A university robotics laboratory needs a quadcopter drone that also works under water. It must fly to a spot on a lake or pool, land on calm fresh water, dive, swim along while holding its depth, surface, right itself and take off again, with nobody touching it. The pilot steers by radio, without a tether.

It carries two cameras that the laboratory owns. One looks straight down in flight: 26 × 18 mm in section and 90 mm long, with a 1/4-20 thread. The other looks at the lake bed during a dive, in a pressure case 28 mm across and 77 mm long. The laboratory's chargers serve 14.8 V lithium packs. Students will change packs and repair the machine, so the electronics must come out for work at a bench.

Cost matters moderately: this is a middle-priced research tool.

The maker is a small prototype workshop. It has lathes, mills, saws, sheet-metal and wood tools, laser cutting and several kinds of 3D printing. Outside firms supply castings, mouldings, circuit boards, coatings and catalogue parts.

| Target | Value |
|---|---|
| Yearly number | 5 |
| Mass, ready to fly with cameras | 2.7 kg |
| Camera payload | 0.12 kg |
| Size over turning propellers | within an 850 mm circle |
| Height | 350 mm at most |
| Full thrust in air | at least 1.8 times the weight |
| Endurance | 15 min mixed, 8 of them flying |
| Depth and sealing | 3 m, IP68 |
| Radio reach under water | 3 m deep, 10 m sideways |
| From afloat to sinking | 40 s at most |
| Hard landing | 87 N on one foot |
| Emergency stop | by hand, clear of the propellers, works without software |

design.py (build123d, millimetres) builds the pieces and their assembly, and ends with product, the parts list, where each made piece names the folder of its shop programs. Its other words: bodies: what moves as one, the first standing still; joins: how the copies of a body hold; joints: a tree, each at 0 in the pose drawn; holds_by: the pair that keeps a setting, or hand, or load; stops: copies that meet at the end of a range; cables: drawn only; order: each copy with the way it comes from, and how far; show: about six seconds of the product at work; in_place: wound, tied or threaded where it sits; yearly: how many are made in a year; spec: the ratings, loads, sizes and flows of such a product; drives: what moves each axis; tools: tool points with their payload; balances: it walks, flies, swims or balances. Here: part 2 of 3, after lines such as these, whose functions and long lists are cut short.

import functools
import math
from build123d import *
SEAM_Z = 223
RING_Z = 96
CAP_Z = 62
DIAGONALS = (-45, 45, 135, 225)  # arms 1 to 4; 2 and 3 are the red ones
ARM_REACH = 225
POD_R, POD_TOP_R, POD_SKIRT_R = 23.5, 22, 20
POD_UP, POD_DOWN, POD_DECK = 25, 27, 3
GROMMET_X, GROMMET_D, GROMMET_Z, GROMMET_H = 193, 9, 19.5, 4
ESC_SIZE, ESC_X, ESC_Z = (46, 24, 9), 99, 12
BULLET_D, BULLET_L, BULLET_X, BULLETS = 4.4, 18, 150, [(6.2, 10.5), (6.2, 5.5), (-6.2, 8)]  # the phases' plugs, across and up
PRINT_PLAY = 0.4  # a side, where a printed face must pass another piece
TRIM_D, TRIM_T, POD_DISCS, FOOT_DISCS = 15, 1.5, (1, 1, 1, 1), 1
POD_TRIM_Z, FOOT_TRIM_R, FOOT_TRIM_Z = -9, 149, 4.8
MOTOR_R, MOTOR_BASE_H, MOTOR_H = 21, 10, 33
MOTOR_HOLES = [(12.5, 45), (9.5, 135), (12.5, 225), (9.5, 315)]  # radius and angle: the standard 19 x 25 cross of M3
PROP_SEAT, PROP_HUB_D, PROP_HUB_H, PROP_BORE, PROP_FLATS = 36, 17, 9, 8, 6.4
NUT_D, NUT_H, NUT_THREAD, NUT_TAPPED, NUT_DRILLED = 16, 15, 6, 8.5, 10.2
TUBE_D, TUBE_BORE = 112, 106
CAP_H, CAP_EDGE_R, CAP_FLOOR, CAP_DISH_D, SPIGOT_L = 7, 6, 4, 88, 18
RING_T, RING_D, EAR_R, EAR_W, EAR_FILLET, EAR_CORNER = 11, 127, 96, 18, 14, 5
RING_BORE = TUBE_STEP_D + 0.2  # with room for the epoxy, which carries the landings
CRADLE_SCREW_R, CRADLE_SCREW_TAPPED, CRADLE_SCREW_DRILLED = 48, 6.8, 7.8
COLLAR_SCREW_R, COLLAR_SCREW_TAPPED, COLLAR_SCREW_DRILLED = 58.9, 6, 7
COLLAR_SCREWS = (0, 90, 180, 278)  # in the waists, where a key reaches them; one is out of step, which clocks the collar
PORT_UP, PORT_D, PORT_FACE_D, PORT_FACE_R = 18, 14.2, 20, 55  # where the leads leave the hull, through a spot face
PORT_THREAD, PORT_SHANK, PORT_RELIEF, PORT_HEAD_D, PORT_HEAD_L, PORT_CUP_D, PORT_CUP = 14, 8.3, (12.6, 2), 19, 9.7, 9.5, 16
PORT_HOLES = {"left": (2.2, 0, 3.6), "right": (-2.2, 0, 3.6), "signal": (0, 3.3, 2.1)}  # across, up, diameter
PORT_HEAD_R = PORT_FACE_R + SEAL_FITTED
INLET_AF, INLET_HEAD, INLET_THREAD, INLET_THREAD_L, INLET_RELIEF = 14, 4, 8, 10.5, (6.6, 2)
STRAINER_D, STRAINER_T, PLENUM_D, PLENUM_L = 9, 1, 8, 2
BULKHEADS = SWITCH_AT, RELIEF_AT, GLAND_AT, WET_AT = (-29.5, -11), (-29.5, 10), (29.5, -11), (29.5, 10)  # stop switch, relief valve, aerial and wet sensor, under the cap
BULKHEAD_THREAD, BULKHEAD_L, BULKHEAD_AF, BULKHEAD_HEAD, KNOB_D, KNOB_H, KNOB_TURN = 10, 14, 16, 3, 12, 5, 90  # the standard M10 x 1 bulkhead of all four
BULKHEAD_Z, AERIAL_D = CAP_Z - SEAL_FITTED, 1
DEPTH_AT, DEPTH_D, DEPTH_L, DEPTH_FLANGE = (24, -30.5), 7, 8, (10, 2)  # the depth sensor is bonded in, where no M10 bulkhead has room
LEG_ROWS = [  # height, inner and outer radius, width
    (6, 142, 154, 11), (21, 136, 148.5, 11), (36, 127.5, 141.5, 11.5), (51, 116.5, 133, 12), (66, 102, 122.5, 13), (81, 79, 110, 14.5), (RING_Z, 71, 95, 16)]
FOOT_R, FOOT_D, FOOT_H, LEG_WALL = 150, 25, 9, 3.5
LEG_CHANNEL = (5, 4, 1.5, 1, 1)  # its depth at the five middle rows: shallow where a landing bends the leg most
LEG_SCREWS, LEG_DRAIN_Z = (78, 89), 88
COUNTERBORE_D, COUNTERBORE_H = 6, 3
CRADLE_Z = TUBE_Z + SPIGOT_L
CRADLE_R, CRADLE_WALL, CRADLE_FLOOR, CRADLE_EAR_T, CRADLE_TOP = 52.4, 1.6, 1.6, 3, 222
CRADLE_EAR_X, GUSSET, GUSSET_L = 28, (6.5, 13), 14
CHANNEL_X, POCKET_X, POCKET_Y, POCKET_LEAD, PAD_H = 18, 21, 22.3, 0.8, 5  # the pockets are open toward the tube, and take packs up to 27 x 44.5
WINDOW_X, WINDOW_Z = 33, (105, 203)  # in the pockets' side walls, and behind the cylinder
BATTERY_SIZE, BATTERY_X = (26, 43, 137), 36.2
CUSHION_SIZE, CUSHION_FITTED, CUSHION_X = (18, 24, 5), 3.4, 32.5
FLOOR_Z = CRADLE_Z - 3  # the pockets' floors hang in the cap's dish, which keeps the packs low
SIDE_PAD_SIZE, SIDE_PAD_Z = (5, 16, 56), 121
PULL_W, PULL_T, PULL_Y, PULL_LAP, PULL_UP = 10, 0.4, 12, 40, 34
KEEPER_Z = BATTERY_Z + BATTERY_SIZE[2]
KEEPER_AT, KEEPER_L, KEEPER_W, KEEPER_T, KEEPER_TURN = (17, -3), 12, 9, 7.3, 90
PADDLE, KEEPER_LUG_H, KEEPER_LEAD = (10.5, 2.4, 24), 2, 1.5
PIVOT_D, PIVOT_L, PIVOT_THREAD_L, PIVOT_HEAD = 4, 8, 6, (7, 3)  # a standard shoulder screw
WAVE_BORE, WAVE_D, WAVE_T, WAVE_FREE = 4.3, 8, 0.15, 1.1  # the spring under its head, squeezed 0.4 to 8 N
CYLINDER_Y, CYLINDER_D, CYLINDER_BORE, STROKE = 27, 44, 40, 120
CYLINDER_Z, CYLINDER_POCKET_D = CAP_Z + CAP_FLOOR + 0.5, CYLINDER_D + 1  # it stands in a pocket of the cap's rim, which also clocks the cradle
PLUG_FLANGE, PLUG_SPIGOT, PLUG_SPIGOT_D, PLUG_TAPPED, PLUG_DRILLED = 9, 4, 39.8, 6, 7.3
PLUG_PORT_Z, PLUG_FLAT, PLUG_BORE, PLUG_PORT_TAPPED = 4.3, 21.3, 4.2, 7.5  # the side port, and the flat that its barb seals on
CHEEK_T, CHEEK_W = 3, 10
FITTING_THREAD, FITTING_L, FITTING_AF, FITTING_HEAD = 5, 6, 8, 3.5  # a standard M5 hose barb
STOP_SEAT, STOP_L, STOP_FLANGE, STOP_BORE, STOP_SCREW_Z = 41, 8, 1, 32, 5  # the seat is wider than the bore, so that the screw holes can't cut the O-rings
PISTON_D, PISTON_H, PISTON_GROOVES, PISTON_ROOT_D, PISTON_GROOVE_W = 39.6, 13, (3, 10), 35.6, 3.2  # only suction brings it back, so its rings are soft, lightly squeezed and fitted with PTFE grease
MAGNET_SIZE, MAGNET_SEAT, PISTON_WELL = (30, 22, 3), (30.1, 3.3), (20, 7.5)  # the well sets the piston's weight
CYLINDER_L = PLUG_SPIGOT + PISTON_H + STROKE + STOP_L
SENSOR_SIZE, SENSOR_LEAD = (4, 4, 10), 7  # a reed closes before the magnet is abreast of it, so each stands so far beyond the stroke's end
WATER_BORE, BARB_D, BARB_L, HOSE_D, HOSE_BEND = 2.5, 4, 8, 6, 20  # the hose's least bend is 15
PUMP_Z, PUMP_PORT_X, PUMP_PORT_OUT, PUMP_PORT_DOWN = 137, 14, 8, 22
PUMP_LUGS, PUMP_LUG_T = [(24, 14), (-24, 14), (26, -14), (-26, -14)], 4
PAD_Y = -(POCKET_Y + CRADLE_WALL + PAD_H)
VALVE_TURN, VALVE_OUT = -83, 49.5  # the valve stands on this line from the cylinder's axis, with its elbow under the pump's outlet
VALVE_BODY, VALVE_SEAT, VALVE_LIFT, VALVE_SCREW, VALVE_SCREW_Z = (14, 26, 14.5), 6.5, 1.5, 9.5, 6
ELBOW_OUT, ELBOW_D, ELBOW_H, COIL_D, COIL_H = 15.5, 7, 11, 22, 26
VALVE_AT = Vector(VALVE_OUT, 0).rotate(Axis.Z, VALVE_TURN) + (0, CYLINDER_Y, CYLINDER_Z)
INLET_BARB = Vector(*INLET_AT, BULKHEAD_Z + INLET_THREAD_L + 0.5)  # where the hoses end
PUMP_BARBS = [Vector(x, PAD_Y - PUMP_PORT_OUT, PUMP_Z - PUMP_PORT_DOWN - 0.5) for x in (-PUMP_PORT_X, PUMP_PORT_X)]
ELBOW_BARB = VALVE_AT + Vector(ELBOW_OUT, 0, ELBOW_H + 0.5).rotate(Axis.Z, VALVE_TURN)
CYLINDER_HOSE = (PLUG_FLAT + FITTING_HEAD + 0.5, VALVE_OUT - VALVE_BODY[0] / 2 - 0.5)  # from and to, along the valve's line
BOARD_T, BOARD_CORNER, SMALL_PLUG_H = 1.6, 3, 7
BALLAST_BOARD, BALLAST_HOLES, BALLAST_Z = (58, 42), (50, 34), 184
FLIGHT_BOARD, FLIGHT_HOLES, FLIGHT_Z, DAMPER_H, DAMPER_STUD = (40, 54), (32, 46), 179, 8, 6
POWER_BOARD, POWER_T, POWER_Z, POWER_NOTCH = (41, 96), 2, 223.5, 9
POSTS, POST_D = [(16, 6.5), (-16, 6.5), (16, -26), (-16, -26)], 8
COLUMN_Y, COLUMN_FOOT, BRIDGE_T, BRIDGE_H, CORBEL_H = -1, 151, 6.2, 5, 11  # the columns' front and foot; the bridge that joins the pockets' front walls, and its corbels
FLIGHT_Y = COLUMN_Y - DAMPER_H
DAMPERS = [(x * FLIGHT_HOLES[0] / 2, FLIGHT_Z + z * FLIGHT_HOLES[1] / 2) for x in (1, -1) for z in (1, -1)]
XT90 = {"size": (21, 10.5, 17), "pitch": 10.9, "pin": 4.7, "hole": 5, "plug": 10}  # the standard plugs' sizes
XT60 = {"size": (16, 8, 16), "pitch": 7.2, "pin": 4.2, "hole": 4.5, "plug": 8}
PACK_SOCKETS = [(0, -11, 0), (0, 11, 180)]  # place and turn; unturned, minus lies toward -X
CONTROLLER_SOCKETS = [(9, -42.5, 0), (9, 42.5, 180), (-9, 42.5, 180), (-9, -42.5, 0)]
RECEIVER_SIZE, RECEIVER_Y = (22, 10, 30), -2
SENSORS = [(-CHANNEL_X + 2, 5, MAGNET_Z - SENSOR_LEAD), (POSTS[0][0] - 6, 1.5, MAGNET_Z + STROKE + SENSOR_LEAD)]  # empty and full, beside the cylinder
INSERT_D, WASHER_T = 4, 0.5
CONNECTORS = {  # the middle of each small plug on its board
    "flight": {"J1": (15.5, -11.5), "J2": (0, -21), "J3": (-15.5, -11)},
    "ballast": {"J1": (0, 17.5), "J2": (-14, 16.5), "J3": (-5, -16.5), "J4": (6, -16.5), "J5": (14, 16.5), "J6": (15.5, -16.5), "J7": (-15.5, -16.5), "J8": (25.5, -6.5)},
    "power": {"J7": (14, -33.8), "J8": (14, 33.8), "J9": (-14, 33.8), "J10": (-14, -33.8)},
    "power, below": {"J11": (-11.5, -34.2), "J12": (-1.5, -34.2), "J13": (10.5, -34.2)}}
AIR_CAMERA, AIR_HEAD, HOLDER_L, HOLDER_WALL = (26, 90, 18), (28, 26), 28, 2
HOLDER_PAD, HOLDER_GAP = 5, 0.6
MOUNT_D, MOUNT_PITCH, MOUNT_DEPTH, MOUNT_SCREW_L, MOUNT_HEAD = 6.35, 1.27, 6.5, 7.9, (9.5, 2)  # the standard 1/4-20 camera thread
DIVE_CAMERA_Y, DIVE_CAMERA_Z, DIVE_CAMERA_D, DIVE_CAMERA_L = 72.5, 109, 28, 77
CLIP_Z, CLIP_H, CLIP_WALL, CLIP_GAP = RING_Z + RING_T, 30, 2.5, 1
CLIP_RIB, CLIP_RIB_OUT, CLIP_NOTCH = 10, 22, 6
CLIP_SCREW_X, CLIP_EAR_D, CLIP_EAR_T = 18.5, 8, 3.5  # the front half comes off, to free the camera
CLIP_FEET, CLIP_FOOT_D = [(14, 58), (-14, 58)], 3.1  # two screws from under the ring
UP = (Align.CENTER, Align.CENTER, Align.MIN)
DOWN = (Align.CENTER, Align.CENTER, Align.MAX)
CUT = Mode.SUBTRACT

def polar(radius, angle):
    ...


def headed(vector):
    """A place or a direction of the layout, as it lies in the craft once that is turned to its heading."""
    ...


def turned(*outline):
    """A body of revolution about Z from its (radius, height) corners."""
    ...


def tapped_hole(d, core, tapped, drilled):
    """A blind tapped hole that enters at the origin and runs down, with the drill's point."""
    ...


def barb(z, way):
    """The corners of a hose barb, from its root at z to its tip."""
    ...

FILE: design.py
def make_strainer():
    with BuildPart() as disc:
        Cylinder(STRAINER_D / 2, STRAINER_T, align=UP)
        with GridLocations(1.3, 1.3, 5, 5):
            Box(1, 1, 3, mode=CUT)
    return disc.part


# ======== Legs

def ring_outline():
    with BuildSketch() as plan:
        Circle(RING_D / 2)
        with PolarLocations(0, 2, start_angle=45, angular_range=180):
            RectangleRounded(2 * EAR_R, EAR_W, EAR_CORNER)
        fillet([v for v in plan.vertices() if abs(math.hypot(v.X, v.Y) - RING_D / 2) < 0.01 and abs(v.Y) > 1], EAR_FILLET)
    return plan.sketch


def make_leg_ring():
    with BuildPart() as ring:
        extrude(ring_outline(), amount=RING_T, dir=(0, 0, 1))
        Cylinder(RING_BORE / 2, RING_T, align=UP, mode=CUT)
        with Locations(*[(*polar(r, angle), RING_T) for angle in DIAGONALS for r in LEG_SCREWS]):
            CounterBoreHole(1.7, COUNTERBORE_D / 2, COUNTERBORE_H)
        with Locations(*CLIP_FEET):
            Cylinder(CLIP_FOOT_D / 2, RING_T, align=UP, mode=CUT)
    return ring.part


def make_leg():
    with BuildPart() as leg:
        for z, inner, outer, width in LEG_ROWS:
            with BuildSketch(Plane.XY.offset(z)), Locations(((inner + outer) / 2, 0)):
                RectangleRounded(outer - inner, width, 4.5)
        loft()
        for (z, inner, _, width), depth in zip(LEG_ROWS[1:-1], LEG_CHANNEL):  # a channel on the hull's side
            with BuildSketch(Plane.XY.offset(z)), Locations((inner + depth - 7, 0)):
                RectangleRounded(14, width - 2 * LEG_WALL, 1.8)
        loft(mode=CUT)
        with Locations((FOOT_R, 0)):
            add(turned((0, 0), (FOOT_D / 2 - 0.8, 0), (FOOT_D / 2, 0.8), (FOOT_D / 2, 2.5), (8.5, FOOT_H - 2.5), (2, FOOT_H + 1), (0, FOOT_H + 1)))
        with Locations(*[(r, 0, RING_Z) for r in LEG_SCREWS]):  # for the inserts
            Cylinder(INSERT_D / 2, 9.5, align=DOWN, mode=CUT)
        with Locations(Location((LEG_SCREWS[1], 0, LEG_DRAIN_Z), (0, 90, 0))):  # the outer screw's hole drains here
            Cylinder(1, 25, align=UP, mode=CUT)
        with Locations((FOOT_TRIM_R, 0, FOOT_TRIM_Z)):  # room in the sole for two trim discs
            Cylinder(TRIM_D / 2 + PRINT_PLAY, FOOT_TRIM_Z, align=DOWN, mode=CUT)
            Cylinder(INSERT_D / 2, 5, align=UP, mode=CUT)
    return leg.part


# ======== Cameras

def make_air_camera():
    """Its back lies on z = 0, and its lens looks down."""
    (width, length, depth), (head_l, head_h) = AIR_CAMERA, AIR_HEAD
    with BuildPart() as camera:
        Box(width, length, depth, align=DOWN)
        with Locations((0, (head_l - length) / 2)):
            Box(width, head_l, head_h, align=DOWN)
        fillet(camera.edges().filter_by(Axis.Z), 8)
        fillet(camera.edges().group_by(Axis.Z)[0], 3)
        with Locations((0, (head_l - length) / 2, -head_h)):
            add(turned((0, 0), (7.5, 0), (7.5, 1), (8.5, 1), (8.5, 2), (0, 2)), mode=CUT)
        with Locations((0, 0, -depth)):
            Cylinder(MOUNT_D / 2, MOUNT_DEPTH, align=UP, mode=CUT)
    return camera.part


def make_air_camera_lens():
    return turned((0, -0.6), (4, -0.3), (7.5, 0.4), (7.5, 1), (8.5, 1), (8.5, 2), (0, 2))


def make_camera_holder():
    width, depth = AIR_CAMERA[0] + 2 * PRINT_PLAY, AIR_CAMERA[2] + HOLDER_GAP
    with BuildPart() as holder:
        with BuildSketch(Plane.XZ), Locations((0, -depth / 2 - HOLDER_WALL)):
            RectangleRounded(width + 2 * HOLDER_WALL, depth + 2 * HOLDER_WALL, 2.5)
            Rectangle(width, depth, mode=CUT)
        extrude(amount=HOLDER_L / 2, both=True)
        with Locations((0, 0, -depth - HOLDER_WALL)):
            Box(14, HOLDER_L - 6, HOLDER_PAD, align=DOWN)
            Cylinder(MOUNT_D / 2 + PRINT_PLAY, HOLDER_PAD, align=DOWN, mode=CUT)
            with Locations((0, 0, -HOLDER_PAD)):
                Cylinder(MOUNT_HEAD[0] / 2 + PRINT_PLAY, MOUNT_HEAD[1], align=UP, mode=CUT)
    return holder.part


def make_camera_screw():
    (head, high), r = MOUNT_HEAD, MOUNT_D / 2
    return screw(MOUNT_D, MOUNT_SCREW_L, [(r, 0), (head / 2, 0), (head / 2, high - 0.4), (head / 2 - 0.4, high)], 4)


def make_dive_camera():
    """In its pressure case; the lens looks along +Y, at the bottom when the craft has tipped."""
    with BuildPart() as camera:
        Cylinder(DIVE_CAMERA_D / 2, DIVE_CAMERA_L, align=UP)
        fillet(camera.edges().filter_by(GeomType.CIRCLE), 3)
        with Locations(Pos(0, 0, DIVE_CAMERA_L - 16) * Rot(-90, 0, 0)):
            add(turned((0, 0), (11, 0), (11, 19), (12, 19), (12, 23), (11, 24), (9, 24), (9, 22.5), (0, 22.5)))
    return camera.part


def clip_half(side):
    """The half of the band round the dive camera that lies toward the hull (-1) or away from it (1), with its two ears."""
    r = DIVE_CAMERA_D / 2
    with BuildPart() as half:
        with BuildSketch():
            Circle(r + CLIP_WALL)
            with Locations((0, side * (r + 3))):
                RectangleRounded(*((CLIP_RIB, 2 * (CLIP_RIB_OUT - r - 3), 1.5) if side > 0 else (2 * CLIP_FEET[0][0] + 7, 12, 3)))
            with Locations((0, side * (CLIP_GAP / 2 + 15))):
                Rectangle(60, 30, mode=Mode.INTERSECT)
        extrude(amount=CLIP_H)
        with BuildSketch(Plane.XZ.offset(-side * CLIP_GAP / 2)), Locations((0, CLIP_H / 2)):
            SlotCenterToCenter(2 * CLIP_SCREW_X, CLIP_EAR_D)
        extrude(amount=CLIP_EAR_T if side > 0 else 8, dir=(0, side, 0))
        Cylinder(r + 0.02, CLIP_H, align=UP, mode=CUT)
        with Locations(*[(x, 0, CLIP_H / 2) for x in (CLIP_SCREW_X, -CLIP_SCREW_X)]):
            Cylinder(1.7 if side > 0 else INSERT_D / 2, 14, rotation=(90, 0, 0), mode=CUT)
    return half.part


def make_camera_clip():
    with BuildPart() as clip:
        add(clip_half(-1))
        with Locations((0, -DIVE_CAMERA_Y)):
            Cylinder(TUBE_D / 2 + PRINT_PLAY, CLIP_H, align=UP, mode=CUT)
        with Locations(*[(x, y - DIVE_CAMERA_Y) for x, y in CLIP_FEET]):
            Cylinder(1.15, 11, align=UP, mode=CUT)
    return clip.part


def make_clip_cap():
    with BuildPart() as cap:
        add(clip_half(1))
        with Locations((0, CLIP_RIB_OUT, CLIP_H / 2)):
            Box(CLIP_RIB, 8, CLIP_NOTCH, mode=CUT)
    return cap.part


# ======== Ballast

def pocket_outline(side, grow=0.0):
    with BuildSketch() as plan, Locations((side * (POCKET_X + 20), 0)):
        RectangleRounded(40 + 2 * grow, 2 * (POCKET_Y + grow), 4.4 + grow)
    return plan.sketch


def cradle_foot():
    """What hangs into the cap's dish: two cheeks for the cylinder's plug, and two legs on a bar for the valve. The cylinder stands on the origin, the valve on X."""
    floor, back = CRADLE_Z - CYLINDER_Z, VALVE_OUT - VALVE_BODY[0] / 2
    with BuildPart() as foot:
        with GridLocations(0, CYLINDER_D + CHEEK_T - 1, 1, 2):
            Box(CHEEK_W, CHEEK_T + 1, floor + 10, align=UP)
        with Locations((back, VALVE_SCREW), (back, -VALVE_SCREW)):
            Box(POST_D, POST_D, floor, align=(Align.MAX, Align.CENTER, Align.MIN))
        with Locations((back, -back * math.tan(math.radians(VALVE_TURN + 90)) + 0.6, floor)):
            Box(POST_D + 2, 2 * CHANNEL_X + 3.5, BRIDGE_H, align=(Align.MAX, Align.CENTER, Align.MIN))
        Cylinder(CYLINDER_D / 2 + 0.02, 2 * floor, align=UP, mode=CUT)
        with Locations((VALVE_OUT, 0, VALVE_BODY[2] - 0.5)):
            Cylinder(COIL_D / 2 + 0.5, COIL_H, align=UP, mode=CUT)
        with Locations((0, 0, PLUG_PORT_Z)):
            Cylinder(1.7, 2 * CYLINDER_D, rotation=(90, 0, 0), mode=CUT)
        with Locations((back, 0, VALVE_SCREW_Z)), GridLocations(0, 2 * VALVE_SCREW, 1, 2):
            Cylinder(INSERT_D / 2, 2 * POST_D, rotation=(0, 90, 0), mode=CUT)
    return foot.part

def make_cradle():
    """Two battery pockets and a channel between them: cylinder at the back, pump and valve in front, the boards above. It stands on z = 0."""
    front, top, foot, board, keeper = -(POCKET_Y + CRADLE_WALL), CRADLE_TOP - CRADLE_Z, COLUMN_FOOT - CRADLE_Z, POWER_Z - CRADLE_Z, KEEPER_Z - CRADLE_Z
    sleeve, post_x, floor = CYLINDER_D / 2 + 0.35, POSTS[0][0], FLOOR_Z - CRADLE_Z
    with BuildSketch() as channel:
        Rectangle(2 * CHANNEL_X, 2 * CYLINDER_Y)
        with Locations((0, CYLINDER_Y)):
            Circle(sleeve)
    with BuildSketch() as rests:  # behind the cylinder, the sleeve rises to the power board
        with Locations((0, CYLINDER_Y)):
            Circle(sleeve + CRADLE_WALL)
        with Locations((post_x, CYLINDER_Y + sleeve), (-post_x, CYLINDER_Y + sleeve)):
            Rectangle(POST_D, 22, mode=Mode.INTERSECT)
    with BuildPart() as pivot:  # a keeper's post; the quarter ring on it stops the keeper shut and open
        Cylinder(POST_D / 2, keeper - top + CORBEL_H, align=DOWN)
        with Locations((-0.5, 0, board - keeper)):
            Box(POST_D - 1, COLUMN_Y - KEEPER_AT[1], board - top + CORBEL_H, align=(Align.CENTER, Align.MIN, Align.MAX))
        with BuildSketch():
            Circle(POST_D / 2)
            Circle(PIVOT_D / 2 + 0.3, mode=CUT)
            Rectangle(POST_D, POST_D, align=(Align.MIN, Align.MAX), mode=Mode.INTERSECT)
        extrude(amount=KEEPER_LUG_H)
    with BuildPart() as cradle:
        with BuildSketch() as plan:
            Rectangle(2 * CRADLE_R + 2, -2 * front)
            with Locations((0, CYLINDER_Y)):
                Circle(sleeve + CRADLE_WALL)
            Circle(CRADLE_R, mode=Mode.INTERSECT)
            add(channel.sketch, mode=CUT)
            with Locations((0, CRADLE_R)):
                Rectangle(2 * post_x - POST_D, 20, mode=CUT)
        extrude(amount=top)
        with BuildSketch():
            add(plan.sketch)
            Circle(CAP_DISH_D / 2 - 0.5, mode=Mode.INTERSECT)
        extrude(amount=floor)
        extrude(Pos(0, 0, top) * rests.sketch, amount=board - top, dir=(0, 0, 1))
        with Locations((0, COLUMN_Y, foot)):  # a window for the flight board, two columns for its dampers and the power board, and a web for the receiver
            Box(2 * POCKET_X + 2, COLUMN_Y + POCKET_Y - 4.5, top, align=(Align.CENTER, Align.MAX, Align.MIN), mode=CUT)
            Box(2 * CHANNEL_X + 2.4, 40, top, align=(Align.CENTER, Align.MAX, Align.MIN), mode=CUT)
            with Locations((post_x, 0), (-post_x, 0)):
                Box(POST_D, POST_D + 3, board - foot, align=(Align.CENTER, Align.MIN, Align.MIN))
        with Locations((0, COLUMN_Y, FLIGHT_Z - CRADLE_Z)):
            Box(2 * CHANNEL_X, 30, FLIGHT_HOLES[1] - POST_D - 2, mode=CUT)
        with Locations((0, RECEIVER_Y + RECEIVER_SIZE[1] / 2, FLIGHT_Z - CRADLE_Z)):
            Box(2 * CHANNEL_X + 1, CRADLE_WALL, RECEIVER_SIZE[2], align=(Align.CENTER, Align.MIN, Align.CENTER))
        with BuildSketch(Plane.XZ.offset(POCKET_Y)):  # the bridge takes in both front walls, and a corbel carries each of the power board's front posts
            Polygon((0, top), (0, top - BRIDGE_H), (post_x - POST_D / 2 - 2, top - BRIDGE_H), (POCKET_X - 1, top - BRIDGE_H - CORBEL_H),
                    (POCKET_X + 3, top - BRIDGE_H - CORBEL_H), (WINDOW_X, top - BRIDGE_H), (WINDOW_X, top), align=None)
            mirror(about=Plane.YZ)
        extrude(amount=BRIDGE_T, dir=(0, -1, 0))
        with Locations(*[(x, y, board) for x, y in POSTS[2:]]):
            Cylinder(POST_D / 2, board - top + BRIDGE_H + 2, align=DOWN)
        add(Pos(0, CYLINDER_Y, CYLINDER_Z - CRADLE_Z) * Rot(0, 0, VALVE_TURN) * cradle_foot())
        for side in (1, -1):
            extrude(Pos(0, 0, floor + CRADLE_FLOOR) * pocket_outline(side), amount=top - floor, dir=(0, 0, 1), mode=CUT)
            loft([Pos(0, 0, top + z) * pocket_outline(side, grow).face() for z, grow in ((-5, 0), (0, POCKET_LEAD))], mode=CUT)
            with Locations((side * (CHANNEL_X + CRADLE_WALL + 2), 0, BRIDGE_H)):  # room for the side pad
                Box(4, SIDE_PAD_SIZE[1] + 6, foot - BRIDGE_H, align=UP, mode=CUT)
            with Locations((side * (WINDOW_X + 15), 0, WINDOW_Z[0] - CRADLE_Z)):
                Box(30, 60, WINDOW_Z[1] - WINDOW_Z[0], align=UP, mode=CUT)
        with BuildSketch(Plane.XY.offset(floor)), Locations((0, CYLINDER_Y)):  # the sleeve keeps its wall through the pockets' corners
            Circle(sleeve + CRADLE_WALL - 0.4)
            Rectangle(2 * CYLINDER_D, POCKET_Y + 2, mode=Mode.INTERSECT)
        extrude(amount=top - floor)
        with Locations((0, CYLINDER_Y, floor)):
            Cylinder(sleeve, board - floor, align=UP, mode=CUT)
        with Locations((0, CYLINDER_Y + 3, WINDOW_Z[0] - CRADLE_Z)):
            Box(60, 30, WINDOW_Z[1] - WINDOW_Z[0], align=(Align.CENTER, Align.MIN, Align.MIN), mode=CUT)
        with Locations((-CHANNEL_X, SENSORS[0][1], SENSORS[0][2] - CRADLE_Z)):  # the channel's wall runs on down as a seat for the empty sensor
            Box(CRADLE_WALL, SENSOR_SIZE[1] + 2, SENSOR_SIZE[2] + 4, align=(Align.MAX, Align.CENTER, Align.CENTER))
        post = Pos(*KEEPER_AT, keeper) * pivot.part
        add([post, post.mirror(Plane.YZ)])
        with BuildSketch():  # ears that are screwed to the cap
            with GridLocations(2 * CRADLE_EAR_X + 24, 2 * 33, 2, 2):
                Rectangle(24, 2 * (33 + front) + 1)
            Circle(CRADLE_R - 0.5, mode=Mode.INTERSECT)
            with PolarLocations(CRADLE_SCREW_R, 4, start_angle=45):
                Circle(1.7, mode=CUT)
        extrude(amount=CRADLE_EAR_T)
        with BuildSketch(Plane.YZ.offset(CRADLE_EAR_X), Plane.YZ.offset(-CRADLE_EAR_X - GUSSET_L)):  # gussets at the ears' roots
            Polygon((front, CRADLE_EAR_T), (front, CRADLE_EAR_T + GUSSET[1]), (front - GUSSET[0], CRADLE_EAR_T), align=None)
            mirror(about=Plane.YZ)
        extrude(amount=GUSSET_L, dir=(1, 0, 0))
        pads = [(x, PUMP_Z + z) for x, z in PUMP_LUGS] + [(x * BALLAST_HOLES[0] / 2, BALLAST_Z + z * BALLAST_HOLES[1] / 2) for x in (1, -1) for z in (1, -1)]
        with Locations(*[Location((x, PAD_Y, z - CRADLE_Z), (90, 0, 0)) for x, z in pads]):  # pads for the pump and the ballast board
            Cylinder(POST_D / 2, PAD_H + 1, align=DOWN)
            Cylinder(INSERT_D / 2, PAD_H + 0.2, align=DOWN, mode=CUT)
        with Locations(*[(x, y, board) for x, y in POSTS], *[(x * KEEPER_AT[0], KEEPER_AT[1], keeper) for x in (1, -1)],
                       *[Location((x, COLUMN_Y, z - CRADLE_Z), (90, 0, 0)) for x, z in DAMPERS]):
            Cylinder(INSERT_D / 2, 7, align=DOWN, mode=CUT)
    return cradle.part


def make_ballast_cylinder():
    """A length of stock tube, picked for a bore within 0.1: 40 mm bore and 120 mm stroke give 150 ml."""
    r, bore, seat, mouth = CYLINDER_D / 2, CYLINDER_BORE / 2, STOP_SEAT / 2, CYLINDER_L - STOP_L
    with BuildPart() as tube:
        add(turned((bore + 0.4, 0), (r, 0), (r, CYLINDER_L), (seat, CYLINDER_L), (seat, mouth), (bore, mouth - 1.5), (bore, 0.4)))
        with Locations((0, 0, CYLINDER_L - STOP_SCREW_Z)):
            Cylinder(1.7, CYLINDER_D + 2, rotation=(0, 90, 0), mode=CUT)
    return tube.part


def make_cylinder_plug():
    """It is cemented into the tube. The water enters by its side, along X, and the two screws from the cradle's cheeks end blind."""
    r, spigot, top = CYLINDER_D / 2, PLUG_SPIGOT_D / 2, PLUG_FLANGE + PLUG_SPIGOT
    with BuildPart() as plug:
        add(turned((0, 0), (r, 0), (r, PLUG_FLANGE), (spigot, PLUG_FLANGE), (spigot, top - 0.5), (spigot - 0.5, top), (PLUG_BORE / 2, top), (PLUG_BORE / 2, PLUG_PORT_Z - 0.5),
                   (0, PLUG_PORT_Z - 0.5 - 0.3 * PLUG_BORE)))
        with Locations((PLUG_FLAT, 0)):
            Box(2, CYLINDER_D, PLUG_FLANGE, align=(Align.MIN, Align.CENTER, Align.MIN), mode=CUT)
        add(Pos(PLUG_FLAT, 0, PLUG_PORT_Z) * Rot(0, 90, 0) * tapped_hole(FITTING_THREAD, PLUG_BORE, PLUG_PORT_TAPPED, PLUG_FLAT - 1), mode=CUT)
        for angle in (90, -90):
            add(Rot(0, 0, angle) * Pos(r, 0, PLUG_PORT_Z) * Rot(0, 90, 0) * tapped_hole(3, 2.5, PLUG_TAPPED, PLUG_DRILLED), mode=CUT)
    return plug.part


def make_hose_barb():
    """Its head, with the sealing ring in it, bears on z = 0."""
    with BuildPart() as fitting:
        with BuildSketch():
            RegularPolygon(FITTING_AF / 2, 6, major_radius=False)
        extrude(amount=-FITTING_HEAD)
        Cylinder(FITTING_THREAD / 2, FITTING_L, align=UP)
        add(turned((0, -FITTING_HEAD), *barb(-FITTING_HEAD, -1), (0, -FITTING_HEAD - BARB_L)))
        Cylinder(WATER_BORE / 2, 40, mode=CUT)
    return fitting.part


def make_piston():
    """Of steel, since it is also the weight that tips and rights the craft; it rides on its two rings, clear of the bore."""
    (seat, floor), (well, bottom) = ((d / 2, PISTON_H - deep) for d, deep in (MAGNET_SEAT, PISTON_WELL))
    r, root = PISTON_D / 2, PISTON_ROOT_D / 2
    grooves = [corner for z in PISTON_GROOVES for corner in ((r, z - PISTON_GROOVE_W / 2), (root, z - PISTON_GROOVE_W / 2), (root, z + PISTON_GROOVE_W / 2), (r, z + PISTON_GROOVE_W / 2))]
    return turned((0, 0), (r - 0.5, 0), (r, 0.5), *grooves, (r, PISTON_H - 0.5), (r - 0.5, PISTON_H), (seat, PISTON_H), (seat, floor), (well, floor), (well, bottom), (0, bottom))


def make_piston_magnet():
    outside, bore, high = MAGNET_SIZE
    return turned((bore / 2, 0), (outside / 2, 0), (outside / 2, high), (bore / 2, high))


def make_end_sensor():
    """It feels the piston's magnet and stops the pump as the piston comes to the end of its stroke."""
    with BuildPart() as sensor:
        Box(*SENSOR_SIZE)
    return sensor.part


def make_stop_ring():
    """It ends the piston's stroke, and the air passes through it into the hull. Its flange bears on z = 0, and two screws through the tube hold it."""
    r, bore = STOP_SEAT / 2 - 0.05, STOP_BORE / 2
    with BuildPart() as ring:
        add(turned((bore, -STOP_L), (r - 0.5, -STOP_L), (r, 0.5 - STOP_L), (r, 0), (CYLINDER_D / 2, 0), (CYLINDER_D / 2, STOP_FLANGE), (bore, STOP_FLANGE)))
        with Locations((0, 0, -STOP_SCREW_Z)):
            Cylinder(1.5, CYLINDER_D, rotation=(0, 90, 0), mode=CUT)
    return ring.part


def make_pump_head():
    """The clear head with its looped tube and two barbs; its lugs bear on z = 0."""
    with BuildPart() as head:
        with BuildSketch():
            Circle(20)
            with Locations((0, -PUMP_PORT_DOWN / 2)):
                Rectangle(2 * PUMP_PORT_X + 9, PUMP_PORT_DOWN)
        extrude(amount=13)
        add(turned((0, 13), (19, 13), (18, 15), (7.5, 15), (7, 17.5), (0, 17.5)))
        with BuildSketch():
            for x, y in PUMP_LUGS:
                SlotCenterPoint((0.85 * x, 0.85 * y), (x, y), 8)
        extrude(amount=PUMP_LUG_T)
        with Locations(*PUMP_LUGS):
            Cylinder(1.7, PUMP_LUG_T, align=UP, mode=CUT)
        with Locations((0, 0, 2.5)):
            Cylinder(PUMP_PORT_X + 2, 10.5, align=UP, mode=CUT)
        Cylinder(1.55, 3, align=UP, mode=CUT)
        with Locations(*[Location((x * PUMP_PORT_X, -PUMP_PORT_DOWN, PUMP_PORT_OUT), (90, 0, 0)) for x in (1, -1)]):
            add(turned((0, 0), *barb(0, 1), (0, BARB_L)))
        for radius, down, mode in ((2.5, PUMP_PORT_DOWN - 2, Mode.ADD), (WATER_BORE / 2, PUMP_PORT_DOWN + BARB_L, CUT)):
            with BuildLine(Plane.XY.offset(PUMP_PORT_OUT)) as loop:
                Line((PUMP_PORT_X, -down), (PUMP_PORT_X, 0))
                CenterArc((0, 0), PUMP_PORT_X, 0, 180)
                Line((-PUMP_PORT_X, 0), (-PUMP_PORT_X, -down))
            with BuildSketch(Plane((PUMP_PORT_X, -down, PUMP_PORT_OUT), z_dir=(0, 1, 0))):
                Circle(radius)
            sweep(path=loop.wire(), mode=mode)
    return head.part


def make_pump_motor():
    return turned((1.53, 0), (12.5, 0), (12.5, -10), (12.2, -10), (12.2, -29), (11.2, -30), (3, -30), (3, -31.5), (0, -31.5), (0, -12), (1.53, -12))


def make_pump_rotor():
    with BuildPart() as rotor:
        add(turned((0, -11.9), (1.5, -11.9), (1.5, 2.6), (11, 2.6), (11, 4), (1.5, 4), (1.5, 12.9), (0, 12.9)))
        with Locations((0, 0, 4)), PolarLocations(PUMP_PORT_X - 6.6, 3):
            Cylinder(4, 8, align=UP)
    return rotor.part


def make_valve_body():
    """It stands on z = 0. A straight barb along -X leads under the seat, and an elbow on +X leaves above it."""
    (length, width, high), outlet = VALVE_BODY, VALVE_SEAT + 1.8
    with BuildPart() as body:
        Box(length, width, high, align=UP)
        fillet(body.edges().filter_by(Axis.X), 2)
        with BuildSketch(), Locations((ELBOW_OUT / 2, 0)):
            SlotCenterToCenter(ELBOW_OUT, ELBOW_D)
        extrude(amount=ELBOW_H)
        with Locations((0, 0, high)):
            Cylinder(4.5, COIL_H + 0.5, align=UP)
        with Locations(Location((-length / 2, 0, PLUG_PORT_Z), (0, -90, 0)), (ELBOW_OUT, 0, ELBOW_H)):
            add(turned((0, 0), *barb(0, 1), (0, BARB_L)))
        with Locations(Location((0, 0, PLUG_PORT_Z), (0, -90, 0)), Location((0, 0, outlet), (0, 90, 0))):
            Cylinder(WATER_BORE / 2, ELBOW_OUT, align=UP, mode=CUT)
        with Locations((0, 0, PLUG_PORT_Z - 1.5), (ELBOW_OUT, 0, outlet - 1.5)):
            Cylinder(WATER_BORE / 2 + 0.05, 2 * BARB_L, align=UP, mode=CUT)
        with Locations((0, 0, VALVE_SEAT)):
            Cylinder(3.05, 16 + VALVE_LIFT, align=UP, mode=CUT)
        with Locations((0, 0, VALVE_SCREW_Z)), GridLocations(0, 2 * VALVE_SCREW, 1, 2):
            Cylinder(1.7, length, rotation=(0, 90, 0), mode=CUT)
    return body.part


def make_valve_coil():
    r, foot = COIL_D / 2, VALVE_BODY[2]
    return turned((4.5, foot), (r, foot), (r, foot + COIL_H - 1), (r - 1, foot + COIL_H), (4.5, foot + COIL_H))


def make_valve_plunger():
    return turned((0, VALVE_SEAT), (2.1, VALVE_SEAT), (2.1, VALVE_SEAT + 5), (3, VALVE_SEAT + 5), (3, VALVE_SEAT + 16), (0, VALVE_SEAT + 16))


def hose(path):
    """Polyurethane hose, 4 x 6, along a path. It bears a full vacuum, since the pump empties the cylinder by suction."""
    with BuildPart() as tube:
        with BuildSketch(Plane(path @ 0, z_dir=path % 0)):
            Circle(HOSE_D / 2)
            Circle(BARB_D / 2, mode=CUT)
        sweep(path=path)
    return tube.part


def riser(low, high):
    """From a barb that points up to one that points down, in a gentle S."""
    third = Vector(0, 0, (high.Z - low.Z) / 3)
    return hose(FilletPolyline(low, low + third, high - third, high, radius=HOSE_BEND))


def make_inlet_hose():
    return riser(INLET_BARB, PUMP_BARBS[0])


def make_pump_hose():
    return riser(ELBOW_BARB, PUMP_BARBS[1])


def make_cylinder_hose():
    return hose(Line(*[(x, 0, PLUG_PORT_Z) for x in CYLINDER_HOSE]))


def make_hose_clip():
    with BuildPart() as clip:
        with BuildSketch():
            Circle(HOSE_D / 2 + 0.4)
            with Locations((HOSE_D / 2 + 0.6, 0)):
                Rectangle(2, 2.6)
            Circle(HOSE_D / 2 - 0.1, mode=CUT)
        extrude(amount=1.5, both=True)
    return clip.part


# ======== Electrics

def make_battery():
    with BuildPart() as pack:
        with BuildSketch():
            RectangleRounded(*BATTERY_SIZE[:2], 4)
        extrude(amount=BATTERY_SIZE[2])
        fillet(pack.edges().filter_by(Plane.XY), 2)
    return pack.part


def make_battery_cushion():
    """It presses the battery up against its keeper, whatever the pack's length within 1 mm."""
    with BuildPart() as cushion:
        Box(*CUSHION_SIZE, align=UP)
    return cushion.part


def make_side_pad():
    """Soft foam that holds the pack toward the tube, and gives way to a thicker or swollen one."""
    with BuildPart() as pad:
        Box(*SIDE_PAD_SIZE, align=(Align.MIN, Align.CENTER, Align.CENTER))
    return pad.part


def make_pull_loop():
    """A ribbon that is stuck to both faces of a pack, and stands up to the hatch's mouth; the pack's top lies on z = 0."""
    half = BATTERY_SIZE[0] / 2
    with BuildPart() as loop:
        with BuildSketch(Plane.XZ):
            for r, mode in ((half + PULL_T, Mode.ADD), (half, CUT)):
                with Locations((0, PULL_UP - half)):
                    Circle(r, mode=mode)
                    Rectangle(2 * r, PULL_UP - half + PULL_LAP, align=DOWN[1:], mode=mode)
        extrude(amount=PULL_W / 2, both=True)
    return loop.part


def make_battery_keeper():
    """A turn-button with a paddle that a finger reaches from the hatch. A quarter turn frees the battery, and its bevels ride back over it."""
    tip, (long, thick, high) = KEEPER_L + KEEPER_W / 2, PADDLE
    with BuildPart() as keeper:
        with BuildSketch(), Locations((KEEPER_L / 2, 0)):
            SlotCenterToCenter(KEEPER_L, KEEPER_W)
        extrude(amount=KEEPER_T)
        Box(POST_D / 2 + PRINT_PLAY, KEEPER_W, KEEPER_LUG_H + 0.3, align=(Align.MIN, Align.CENTER, Align.MIN), mode=CUT)  # the post's stop runs in this step
        chamfer([edge for edge in keeper.edges().group_by(Axis.Z)[0] if edge.center().X > POST_D / 2 + 1], KEEPER_LEAD)
        with Locations((tip - 0.5, 0, KEEPER_T)):
            Box(long, thick, high - KEEPER_T, align=(Align.MAX, Align.CENTER, Align.MIN))
        fillet(keeper.edges().filter_by(Axis.Y).group_by(Axis.Z)[-1], 3)
        Cylinder(PIVOT_D / 2 + 0.15, KEEPER_T, align=UP, mode=CUT)
    return keeper.part


def make_keeper_screw():
    """A shoulder screw: the shoulder seats on the insert at z = 0, and the head holds a wave washer down on the keeper."""
    (head, high), r = PIVOT_HEAD, PIVOT_D / 2
    return screw(3, PIVOT_THREAD_L, [(1.5, 0), (r, 0), (r, PIVOT_L), (head / 2, PIVOT_L), (head / 2, PIVOT_L + high - 0.3), (head / 2 - 0.3, PIVOT_L + high)], 2)


def make_keeper_washer():
    """A light spring of one wave, at its free height."""
    r = WAVE_D / 2
    with BuildPart() as spring:
        with BuildSketch(Plane.XZ):
            with BuildLine():
                for z in (0, WAVE_T):
                    ThreePointArc((-r - 0.1, z), (0, WAVE_FREE - WAVE_T + z), (r + 0.1, z))
                for x in (-r - 0.1, r + 0.1):
                    Line((x, 0), (x, WAVE_T))
            make_face()
        extrude(amount=WAVE_D, both=True)
        Cylinder(r, 2 * WAVE_D, mode=Mode.INTERSECT)
        Cylinder(WAVE_BORE / 2, 2 * WAVE_D, mode=CUT)
    return spring.part


def xt_outline(kind, inset):
    """The keyed outline of an XT connector; minus lies at the bevelled end."""
    with BuildSketch() as plan:
        Rectangle(*(side - 2 * inset for side in kind["size"][:2]))
        chamfer(plan.vertices().group_by(Axis.X)[0], 2.4 - 0.6 * inset)
    return plan.sketch


def xt_socket(kind):
    high = kind["size"][2]
    with BuildPart() as socket:
        extrude(xt_outline(kind, 0), amount=high, dir=(0, 0, 1))
        extrude(Pos(0, 0, high) * xt_outline(kind, 0.8), amount=kind["plug"] - 0.5, dir=(0, 0, -1), mode=CUT)
        with GridLocations(kind["pitch"], 0, 2, 1):
            Cylinder(kind["pin"] / 2, POWER_T + 1.5, align=DOWN)
    return socket.part


def xt_plug(kind):
    with BuildPart() as plug:
        extrude(xt_outline(kind, 0), amount=kind["plug"], dir=(0, 0, 1))
        extrude(xt_outline(kind, 0.78), amount=kind["plug"] - 1, dir=(0, 0, -1))
    return plug.part


def xt_pin(kind, socket, pole):
    """Where the plus (1) or minus (-1) pin of a socket stands on the power board."""
    x, y, turn = socket
    return x + polar(pole * kind["pitch"] / 2, turn)[0], y


def bare_board(size, holes):
    with BuildPart() as board:
        with BuildSketch():
            RectangleRounded(*size, BOARD_CORNER)
            with GridLocations(*holes, 2, 2):
                Circle(1.6, mode=CUT)
        extrude(amount=BOARD_T)
    return board.part


def make_flight_board():
    return bare_board(FLIGHT_BOARD, FLIGHT_HOLES)


def make_ballast_board():
    return bare_board(BALLAST_BOARD, BALLAST_HOLES)


def power_outline():
    """Narrow, so that the batteries pass it, with a notch for each keeper's post."""
    with BuildSketch() as plan:
        RectangleRounded(*POWER_BOARD, BOARD_CORNER + 2)
        with Locations(*[(x * (KEEPER_AT[0] + 5), KEEPER_AT[1]) for x in (1, -1)]):
            SlotCenterToCenter(10, POWER_NOTCH, mode=CUT)
    return plan.sketch


def make_power_board():
    with BuildPart() as board:
        with BuildSketch():
            add(power_outline())
            with Locations(*POSTS):
                Circle(1.6, mode=CUT)
            for kind, sockets in ((XT90, PACK_SOCKETS), (XT60, CONTROLLER_SOCKETS)):
                with Locations(*[xt_pin(kind, socket, pole) for socket in sockets for pole in (1, -1)]):
                    Circle(kind["hole"] / 2, mode=CUT)
        extrude(amount=POWER_T)
    return board.part


def make_receiver():
    with BuildPart() as unit:
        Box(*RECEIVER_SIZE)
        fillet(unit.edges().filter_by(Axis.Y), 1.5)
        with Locations((0, 0, RECEIVER_SIZE[2] / 2)):  # the bay for its plugs
            Box(18, 8, 3, align=DOWN, mode=CUT)
    return unit.part


def make_damper():
    return turned((0, -DAMPER_STUD), (1.5, -DAMPER_STUD), (1.5, 0), (3.5, 0), (3.5, DAMPER_H), (1.5, DAMPER_H), (1.5, DAMPER_H - 4.2), (0, DAMPER_H - 4.2))


def make_lamp():
    with BuildPart() as lamp:
        add(turned((0, 0), (1.9, 0), (1.9, 1), (1.5, 1), (1.5, 3.7), (0, 3.7)))
        with Locations((0, 0, 3.66)):
            Sphere(1.49)
        with GridLocations(2.5, 0, 2, 1):
            Box(0.5, 0.5, 4, align=DOWN)
    return lamp.part


# ======== Standard parts

def screw(d, length, head, drive, tip=0.35):
    """head: its corners from the shank outward and up; drive: a hexagon's size across flats, or 0 for a cross."""
    top = head[-1][1]
    with BuildPart() as body:
        add(turned((0, -length), (d / 2 - min(tip, d / 2 - 0.3), -length), (d / 2, tip - length), *head, (0, top)))
        with BuildSketch(Plane.XY.offset(top)):
            if drive:
                RegularPolygon(drive / 2, 6, major_radius=False)
            else:
                Rectangle(2.8, 0.7)
                Rectangle(0.7, 2.8)
        extrude(amount=-1.3, mode=CUT)
    return body.part


def cap_screw(d, length):
    r = {2.5: 2.25, 3: 2.75}[d]
    return screw(d, length, [(d / 2, 0), (r, 0), (r, 0.9 * d), (r - 0.25, d)], d - 0.5)


def pan_screw(length, d=3, tip=0.35):
    return screw(d, length, [(d / 2, 0), (d / 2 + 1.3, 0), (d / 2 + 1.3, 1.1), (2.3, 1.9), (1.6, 2.4)], 0, tip)


def button_screw(length):
    return screw(3, length, [(1.5, 0), (2.85, 0), (2.85, 0.25), (2.6, 0.66), (2, 1.25), (1.2, 1.65)], 2)


def nut(d, across, high):
    with BuildPart() as body:
        with BuildSketch():
            RegularPolygon(across / 2, 6, major_radius=False)
            Circle(d / 2, mode=CUT)
        extrude(amount=high)
    return body.part


def washer(bore, outside):
    return turned((bore / 2, 0), (outside / 2, 0), (outside / 2, WASHER_T), (bore / 2, WASHER_T))


def insert(length):
    return turned((1.5, 0), (INSERT_D / 2, 0), (INSERT_D / 2, -length), (1.5, -length))


def o_ring(bore, cord):
    with BuildPart() as ring:
        Torus((bore + cord) / 2, cord / 2)
    return ring.part


# ======== Cables
#
# Rail     Source                                     Loads
# 14.8 V   two 3,600 mAh packs in parallel, 2 x 80 A  XT90 plugs, power board; through its six transistors (0.3 milliohm together) to four XT60 plugs and the
#                                                     50 A speed controllers, 40 A peak each, on 14 AWG; through a 1 A fuse on that board to ballast board J1
# 12 V     ballast board, TPS5430, 0.6 A              DRV8871 bridge, limited to 0.64 A: pump (J3, 0.35 A) and valve (J4, 0.15 A) in parallel, 6 W
# 5 V      ballast board, 78M05, 0.1 A                its ATtiny84 and the wet sensor (J8); flight board J1, and from there the receiver
# 3.3 V    flight board, 10 mA                        MPU-6050 inertial unit and depth sensor, each on its own bus, so that a fault on the sensor's data lines leaves the inertial unit running; the sensor's leads run by J1, and by J2 and J8 of the ballast board
# Stop: the knob under the cap opens the transistors' gate line (power board J11), and so cuts every drive without firmware. It stays off while the hatch is open.
# Motor 1 to 4: three phases from its speed controller, which lights the arm's lamp and takes its pulse from flight board J3, by power board J13 and J7 to J10.
# Receiver: roll, pitch, throttle, yaw and the air or water switch to flight board J2; the ballast channel straight to ballast board J5 (1.0 ms fills, 1.5 ms holds, 2.0 ms empties).
# End sensors: full to ballast board J6, empty to J7; each stops the pump in its direction. They have no say over the rotors.
# Interlock: ballast board J2 gives the wet sensor's signal to the flight board, and takes the air or water switch back. The rotors are held to the water speed only while
# the switch says water and the sensor says wet, and a gate on the ballast board lets the pump fill only then. Both lines are pulled low: a broken lead reads as flight.
# Battery: a divider on the ballast board feeds both controllers. At 14.0 V the cylinder is emptied and the craft comes down, well before the packs cut off at 12 V.
# That, and stopping the rotors and emptying on a lost signal, is left to the controllers' firmware. Each pack's own cut-off is the main fuse.
# Boards, cap and aerial are wired to the cradle at the bench, and come out with it. Only the speed controllers and the packs are plugged in the hull, on top of the power board.
# A speed controller's leads are potted in its penetrator, and its XT60 plug is soldered on once they are through the hull.
# The small plugs are keyed, and those on one face of a board differ in series or in ways, unless they have the same pin-out (pump and valve; the four pulses).

RED, BLACK, WHITE, ORANGE = "red rubber", "black rubber", "white rubber", "orange rubber"
X_WAY, Y_WAY, Z_WAY, DOWN_WAY, FRONT_WAY = (1, 0, 0), (0, 1, 0), (0, 0, 1), (0, 0, -1), (0, -1, 0)


def cable(d, finish, *stations):
    """Each station is a place and the way that the cable runs there."""
    return {"d": d, "finish": finish, "through": [["frame", headed(at), headed(Vector(way).normalized())] for at, way in stations]}


def on_arm(angle, *stations):
    """Stations that are given along an arm, with heights from the seam."""
    return [(Vector(at).rotate(Axis.Z, angle) + (0, 0, SEAM_Z), Vector(way).rotate(Axis.Z, angle)) for at, way in stations]


def through_port(angle, lead):
    """From inside the hull, through one hole of the penetrator and its potting."""
    across, up, _ = PORT_HOLES[lead]
    return on_arm(angle, *[((PORT_HEAD_R + x, across, PORT_UP + up), X_WAY) for x in (-PORT_SHANK, 0)])


def up_to_port(angle, lead, bend):
    """Where a lead runs down, before it bends into the penetrator."""
    across, up, _ = PORT_HOLES[lead]
    return on_arm(angle, ((PORT_HEAD_R - PORT_SHANK - bend, across, PORT_UP + up + bend), DOWN_WAY))[0]


def on_board(name, ref, across=0.0):
    """Where a lead leaves the small plug on a board."""
    x, y = CONNECTORS[name][ref]
    return Vector(across, 0) + {"flight": (-x, FLIGHT_Y - BOARD_T - SMALL_PLUG_H, FLIGHT_Z - y), "ballast": (x, PAD_Y - BOARD_T - SMALL_PLUG_H, BALLAST_Z + y),
                                "power": (x, y, POWER_Z + POWER_T + SMALL_PLUG_H), "power, below": (x, y, POWER_Z - SMALL_PLUG_H)}[name]


def on_plug(kind, socket, pole):
    return Vector(*xt_pin(kind, socket, pole), POWER_Z + POWER_T + kind["size"][2] + kind["plug"])


def arch(start, end, bend=None):
    """Up from one place, and down to another at the same height: over half a circle, or over two bends and a straight."""
    way, up = (end - start).normalized(), Vector(Z_WAY)
    crown = [start + (way + up) * bend, end + (up - way) * bend] if bend else [(start + end + up * (end - start).length) / 2]
    return [(start, Z_WAY), *[(at, way) for at in crown], (end, DOWN_WAY)]


def into(plug, bend):
    """From above, round a bend and into a plug on an upright board."""
    return [(plug + (0, -bend, bend), DOWN_WAY), (plug, Y_WAY)]


def back_under(plug):
    """Out of a plug at the ballast board's foot, and back beneath its edge."""
    return [(plug, FRONT_WAY), (plug - (0, 4.7, 4.7), DOWN_WAY), (plug - (0, 0, 9.4), Y_WAY), (plug + (0, 10, -9.4), Y_WAY)]

def arm_cables(angle, socket, header):
    cables, controller_x = [], ESC_X - ESC_SIZE[0] / 2
    sx, sy = (math.copysign(1, v) for v in socket[:2])
    for pole, colour in ((1, RED), (-1, BLACK)):  # they arch beside the battery's way out, the outer over the inner
        pin = on_plug(XT60, socket, pole)
        outer = abs(pin.X) > abs(socket[0])
        lead = "right" if outer == (sx == sy) else "left"
        rise = up_to_port(angle, lead, 11)
        top = rise[0] + (0, 0, 3.5 * outer)
        cables.append(cable(3.5, colour, (pin, Z_WAY), *arch(Vector(pin.X, pin.Y, top.Z), top), *[rise] * outer, *through_port(angle, lead),
                            *on_arm(angle, ((controller_x, PORT_HOLES[lead][0], ESC_Z + 2.5), X_WAY))))
    pin, (top, _) = on_board("power", header), up_to_port(angle, "signal", 6.2)
    cables.append(cable(2, ORANGE, (pin, Z_WAY), *arch(Vector(pin.X, pin.Y, top.Z), top), *through_port(angle, "signal"),
                        *on_arm(angle, ((controller_x - 4, 0, PORT_UP + PORT_HOLES["signal"][1]), X_WAY), ((controller_x + 5, 0, ESC_Z + ESC_SIZE[2] / 2), (1, 0, -1.5)))))
    for (lane, up), hole in zip(BULLETS, ((GROMMET_X - 1.6, 0), (GROMMET_X + 0.9, 1.4), (GROMMET_X + 0.9, -1.4))):  # the phases pass beside the screw bosses
        cables.append(cable(2.4, BLACK, *on_arm(angle, ((ESC_X + ESC_SIZE[0] / 2, lane, ESC_Z + (up - 9) * 0.7), X_WAY), ((BULLET_X - BULLET_L / 2, lane, up), X_WAY))))
        cables.append(cable(2.4, BLACK, *on_arm(angle, ((BULLET_X + BULLET_L / 2, lane, up), X_WAY), ((174, lane, up / 2 + 1), X_WAY),
                                                ((*hole, GROMMET_Z - GROMMET_H - 0.5), Z_WAY), ((*hole, GROMMET_Z + 1.5), Z_WAY),
                                                ((ARM_REACH - MOTOR_R, 2 * hole[1], POD_UP + 7), X_WAY))))
    return cables


def harness():
    cables = [lead for k, angle in enumerate(DIAGONALS) for lead in arm_cables(angle, CONTROLLER_SOCKETS[k], f"J{7 + k}")]
    for side, socket in zip((1, -1), PACK_SOCKETS):  # the packs' leads stand beyond the keepers' reach, and pass over their paddles
        for pole, colour in ((1, RED), (-1, BLACK)):
            root, pin = Vector(side * 40, -side * pole * 2.5, KEEPER_Z), on_plug(XT90, socket, pole)
            cables.append(cable(4, colour, (root, Z_WAY), *arch(Vector(root.X, root.Y, pin.Z), pin, 12.2)))
    bulkhead_top, dish = BULKHEAD_Z + BULKHEAD_L, FLOOR_Z - 2.5
    for colour, dx in ((RED, -1), (BLACK, 1)):
        cables.append(cable(1.2, colour, (on_board("power, below", "J12", 0.7 * dx), DOWN_WAY), *into(on_board("ballast", "J1", dx), 4)))
        plug = on_board("ballast", "J3", dx)
        cables.append(cable(1.4, colour, *back_under(plug), ((plug.X, -18, PUMP_Z + 11), DOWN_WAY)))
        cables.append(cable(1.4, colour, *back_under(on_board("ballast", "J4", dx)), ((15.5, -15 - dx, PUMP_Z + 5), DOWN_WAY), ((15.5, -17 - dx, PUMP_Z - 12), DOWN_WAY),
                            (VALVE_AT + (7.5, -dx, VALVE_BODY[2] + COIL_H), DOWN_WAY)))
        cables.append(cable(1.2, colour, (on_board("power, below", "J11", 0.7 * dx), DOWN_WAY), ((-22, -37 - dx, POWER_Z - 14.5), (-1, 0, -0.2)), ((-36 + dx, -33, BALLAST_Z + 10), DOWN_WAY),  # to the stop switch
                            ((-36 + dx, -33, 115), DOWN_WAY), ((-26, -32.5 - dx, CRADLE_Z + 3), DOWN_WAY), ((-28.5 + dx, -24, dish), Y_WAY),
                            ((SWITCH_AT[0] + dx, SWITCH_AT[1] - 6, dish), Y_WAY), ((SWITCH_AT[0] + dx, SWITCH_AT[1], bulkhead_top), DOWN_WAY)))
        (x, y, z), half = SENSORS[0], SENSOR_SIZE[2] / 2
        x += 0.7 * dx
        cables.append(cable(1, colour, *back_under(on_board("ballast", "J7", dx)), ((x, -17, PUMP_Z + 9), DOWN_WAY), ((x, -6, PUMP_Z - 12), (0, 1, -1)), ((x, y, z + half), DOWN_WAY)))
        x, y, z = SENSORS[1]
        x += 0.7 * dx
        cables.append(cable(1, colour, *back_under(on_board("ballast", "J6", dx)), ((x + 3, -21, BALLAST_Z - 16), Z_WAY), ((x - 1, -21, FLIGHT_Z + 23), Z_WAY),
                            ((x - 0.5, -13, z - 4), Y_WAY), ((x, y - SENSOR_SIZE[1] / 2, z - 4), Y_WAY)))
    under = CRADLE_TOP - BRIDGE_H - 4  # the leads that pass between the ballast board and the cradle's bridge
    plug = on_board("ballast", "J2")
    cables.append(cable(2, RED, (plug, FRONT_WAY), (plug + (1, -6.2, 6.2), (0.3, 0, 1)), ((-7.5, -33, under), Y_WAY), *into(on_board("flight", "J1"), 6.2)))
    cables.append(cable(2.4, ORANGE, (on_board("power, below", "J13"), DOWN_WAY), ((12, -29.5, under - 5.5), (0.35, 1, -1)), *into(on_board("flight", "J3"), 7.4)))
    bay, (turn, end) = FLIGHT_Z + RECEIVER_SIZE[2] / 2 - 3, into(on_board("flight", "J2"), 7.4)
    cables.append(cable(2.4, BLACK, ((-4, RECEIVER_Y, bay), Z_WAY), *arch(Vector(-4, RECEIVER_Y, turn[0].Z), turn[0], 7.4), end))
    cables.append(cable(2, ORANGE, ((2, RECEIVER_Y, bay), Z_WAY), ((2, RECEIVER_Y, under - 6.5), Z_WAY), ((2.5, RECEIVER_Y - 6.5, under), FRONT_WAY), ((4, -27, under), (0.15, -1, 0)),
                        ((8.5, -39.5, under), (0.8, -0.6, 0)), *into(on_board("ballast", "J5"), 6.2)))
    plug = on_board("ballast", "J8")
    cables.append(cable(2, ORANGE, (plug, FRONT_WAY), (plug - (0, 6.2, 6.2), DOWN_WAY), ((33, -36, PUMP_Z + 10), DOWN_WAY), ((33, -36, 118), DOWN_WAY), ((25.5, -33, CRADLE_Z + 3), DOWN_WAY),  # to the wet sensor
                        ((29, -24, dish), (0.4, 1, 0)), ((34, -10, dish), Y_WAY), ((WET_AT[0], WET_AT[1] - 6.3, dish), Y_WAY), ((*WET_AT, bulkhead_top), DOWN_WAY)))
    plug = on_board("ballast", "J8", -2.4)  # the depth sensor shares the wet sensor's plug
    cables.append(cable(1.4, BLACK, (plug, FRONT_WAY), (plug - (0, 4.7, 4.7), DOWN_WAY), ((33, -33, PUMP_Z + 10), DOWN_WAY), ((33, -33, 118), DOWN_WAY), ((23, -30.5, CRADLE_Z + 3), DOWN_WAY),
                        ((*DEPTH_AT, CAP_Z + DEPTH_L), DOWN_WAY)))
    # The aerial is the receiver's own wire. It leaves by the cap, and its free end is sealed with epoxy and tied to a white arm's pod; the knot is left off
    cables.append(cable(AERIAL_D, WHITE, ((6, RECEIVER_Y, bay), Z_WAY), *arch(Vector(6, RECEIVER_Y, bay + 3.5), Vector(13, -5, bay + 3.5)), ((13, -5, FLIGHT_Z - 10), DOWN_WAY),
                        ((10.5, -5, COLUMN_FOOT + 5), DOWN_WAY), ((15, -2, PUMP_Z + 3), DOWN_WAY), ((15, -1, CRADLE_Z), DOWN_WAY), ((22, -4, dish), (1, -0.8, 0)),
                        ((*GLAND_AT, bulkhead_top), DOWN_WAY), ((*GLAND_AT, BULKHEAD_Z - BULKHEAD_HEAD - KNOB_H), DOWN_WAY), ((44, -18, CAP_Z - 17), (1, -0.5, 0)), ((58, -32, CAP_Z + 8), (0.2, -0.3, 1)),
                        *on_arm(DIAGONALS[0], ((72, 18, RING_Z + RING_T - SEAM_Z), Z_WAY), ((92, 18, -62), (1, 0, 1)), ((160, 8, -30), (1, -0.2, 0.2)), ((ARM_REACH - POD_R + 1.5, 0, -20), (1, 0, 0.3)))))
    return cables


# ======== The product

def copies(name, first, last=None):
    return [f"{name}-{k}" for k in range(first, (last or first) + 1)]


def put(names, way, travel):
    return {"put": [names] if isinstance(names, str) else names, "from": headed(way), "travel": travel}


def put_along(names, *moves):
    return {"put": [names] if isinstance(names, str) else names, "path": [headed(move) for move in moves]}


def radial(angle, length=1):
    return (*polar(length, angle), 0)


def made(folder, material, finish, **more):
    return {"folder": folder, "material": material, "finish": finish, **more}


def bought(name, finish, grams, **more):
    return {"bought": name, "finish": finish, "grams": grams, **more}


def stainless(name):
    return {"bought": name, "material": "stainless steel 316", "finish": "stainless steel"}


def thread(male, d, pitch, start, end, **more):
    return {"male": male, "d": d, "pitch": pitch, "from": list(start), "to": list(end), **more}


def motor_pieces(prefix, left):
    name = f"waterproof brushless outrunner motor 3512, 650 rpm/V, 14.8 V 40 A, shaft with {'left' if left else 'right'}-hand thread M6"
    nose = PROP_SEAT + PROP_HUB_H - 1
    return {f"{prefix} base": bought(name, "#18181a paint", 20, threads=[thread(False, 3, 0.5, (*polar(*h), 0), (*polar(*h), 5.5)) for h in MOTOR_HOLES]),
            f"{prefix} stator": bought(name, "copper", 44),
            f"{prefix} bearing": bought(name, "stainless steel", 1.5),
            f"{prefix} bell": bought(name, "#18181a paint", 36, threads=[thread(True, NUT_THREAD, 1, (0, 0, nose + 8), (0, 0, nose), left=left)])}


def of_motor(k, part):
    """The copies of one part of motor k. The clockwise motors, 1 and 3, have left-hand shafts."""
    name, n = f"{'Left-hand motor' if k % 2 else 'Motor'} {part}", (k + 1) // 2
    return copies(name, 2 * n - 1, 2 * n) if part == "bearing" else copies(name, n)


PUMP = "reversible peristaltic pump with gear motor, 12 V 4.2 W, 240 ml/min"
VALVE = "two-way solenoid valve, normally closed, 12 V 1.8 W"
SWITCH = "rotary stop switch for a hull, sealed to 100 m, on and off with detents, 24 V 5 A, bulkhead M10 x 1"
HOSE, FOAM = "polyurethane hose 4 x 6 for vacuum to 8 bar", "#e8e8e4 plastic"
AIR_CAM = "waterproof action camera with its own cell"
PROPELLERS = ["Propeller CW-1", "Propeller CCW-1", "Propeller CW-2", "Propeller CCW-2"]
PROP_NUTS = ["Black propeller nut-1", "Bright propeller nut-1", "Black propeller nut-2", "Bright propeller nut-2"]
BULKHEAD_THREADS = [thread(True, BULKHEAD_THREAD, 1, (0, 0, BULKHEAD_L), (0, 0, 0))]
FROM_BELOW, FROM_ABOVE, FROM_FRONT, FROM_BACK, FROM_VALVE = DOWN_WAY, Z_WAY, FRONT_WAY, Y_WAY, radial(VALVE_TURN)
ARMS = range(1, 5)

product = {
    "name": "Amphibious ballast quadcopter",
    "yearly": 5,  # a university laboratory's research craft
    "pieces": {
        "Upper shell": made("upper_shell", "PA12", "white paint"),
        "Lower shell": made("lower_shell", "PA12", "white paint"),
        "Lamp lens": made("lamp_lens", "resin", "clear"),
        "Hatch lid": made("hatch_lid", "PA12", "black paint"),
        "Hatch plate": made("hatch_plate", "aluminium 6061-T6", "black"),
        "Hatch collar": made("hatch_collar", "ABS", "black plastic", threads=[thread(False, 2.5, 0.45, (*polar(COLLAR_SCREW_R, a), 0), (*polar(COLLAR_SCREW_R, a), COLLAR_SCREW_TAPPED)) for a in COLLAR_SCREWS]),
        "Hatch gasket": made("hatch_gasket", "silicone", "black rubber"),
        "Hull tube": made("hull_tube", "PC", "clear"),
        "Bottom cap": made("bottom_cap", "PC", "clear"),
        "Penetrator": made("penetrator", "ABS", "black plastic", threads=[thread(True, PORT_THREAD, 1, (0, 0, -PORT_SHANK), (0, 0, -PORT_RELIEF[1]))]),
        "Port saddle": made("port_saddle", "PA12", "black plastic"),
        "Float": made("float", "foam", FOAM),
        "Top float": made("top_float", "foam", FOAM),
        "Arm float": made("arm_float", "foam", FOAM),
        "Keel float": made("keel_float", "foam", FOAM),
        "Water inlet": made("water_inlet", "stainless steel 316", "stainless steel", threads=[thread(True, INLET_THREAD, 1, (0, 0, INLET_THREAD_L), (0, 0, INLET_RELIEF[1]))]),
        "Leg ring": made("leg_ring", "PC", "#eeead6 plastic"),
        "Leg": made("leg", "PA12", "white paint"),
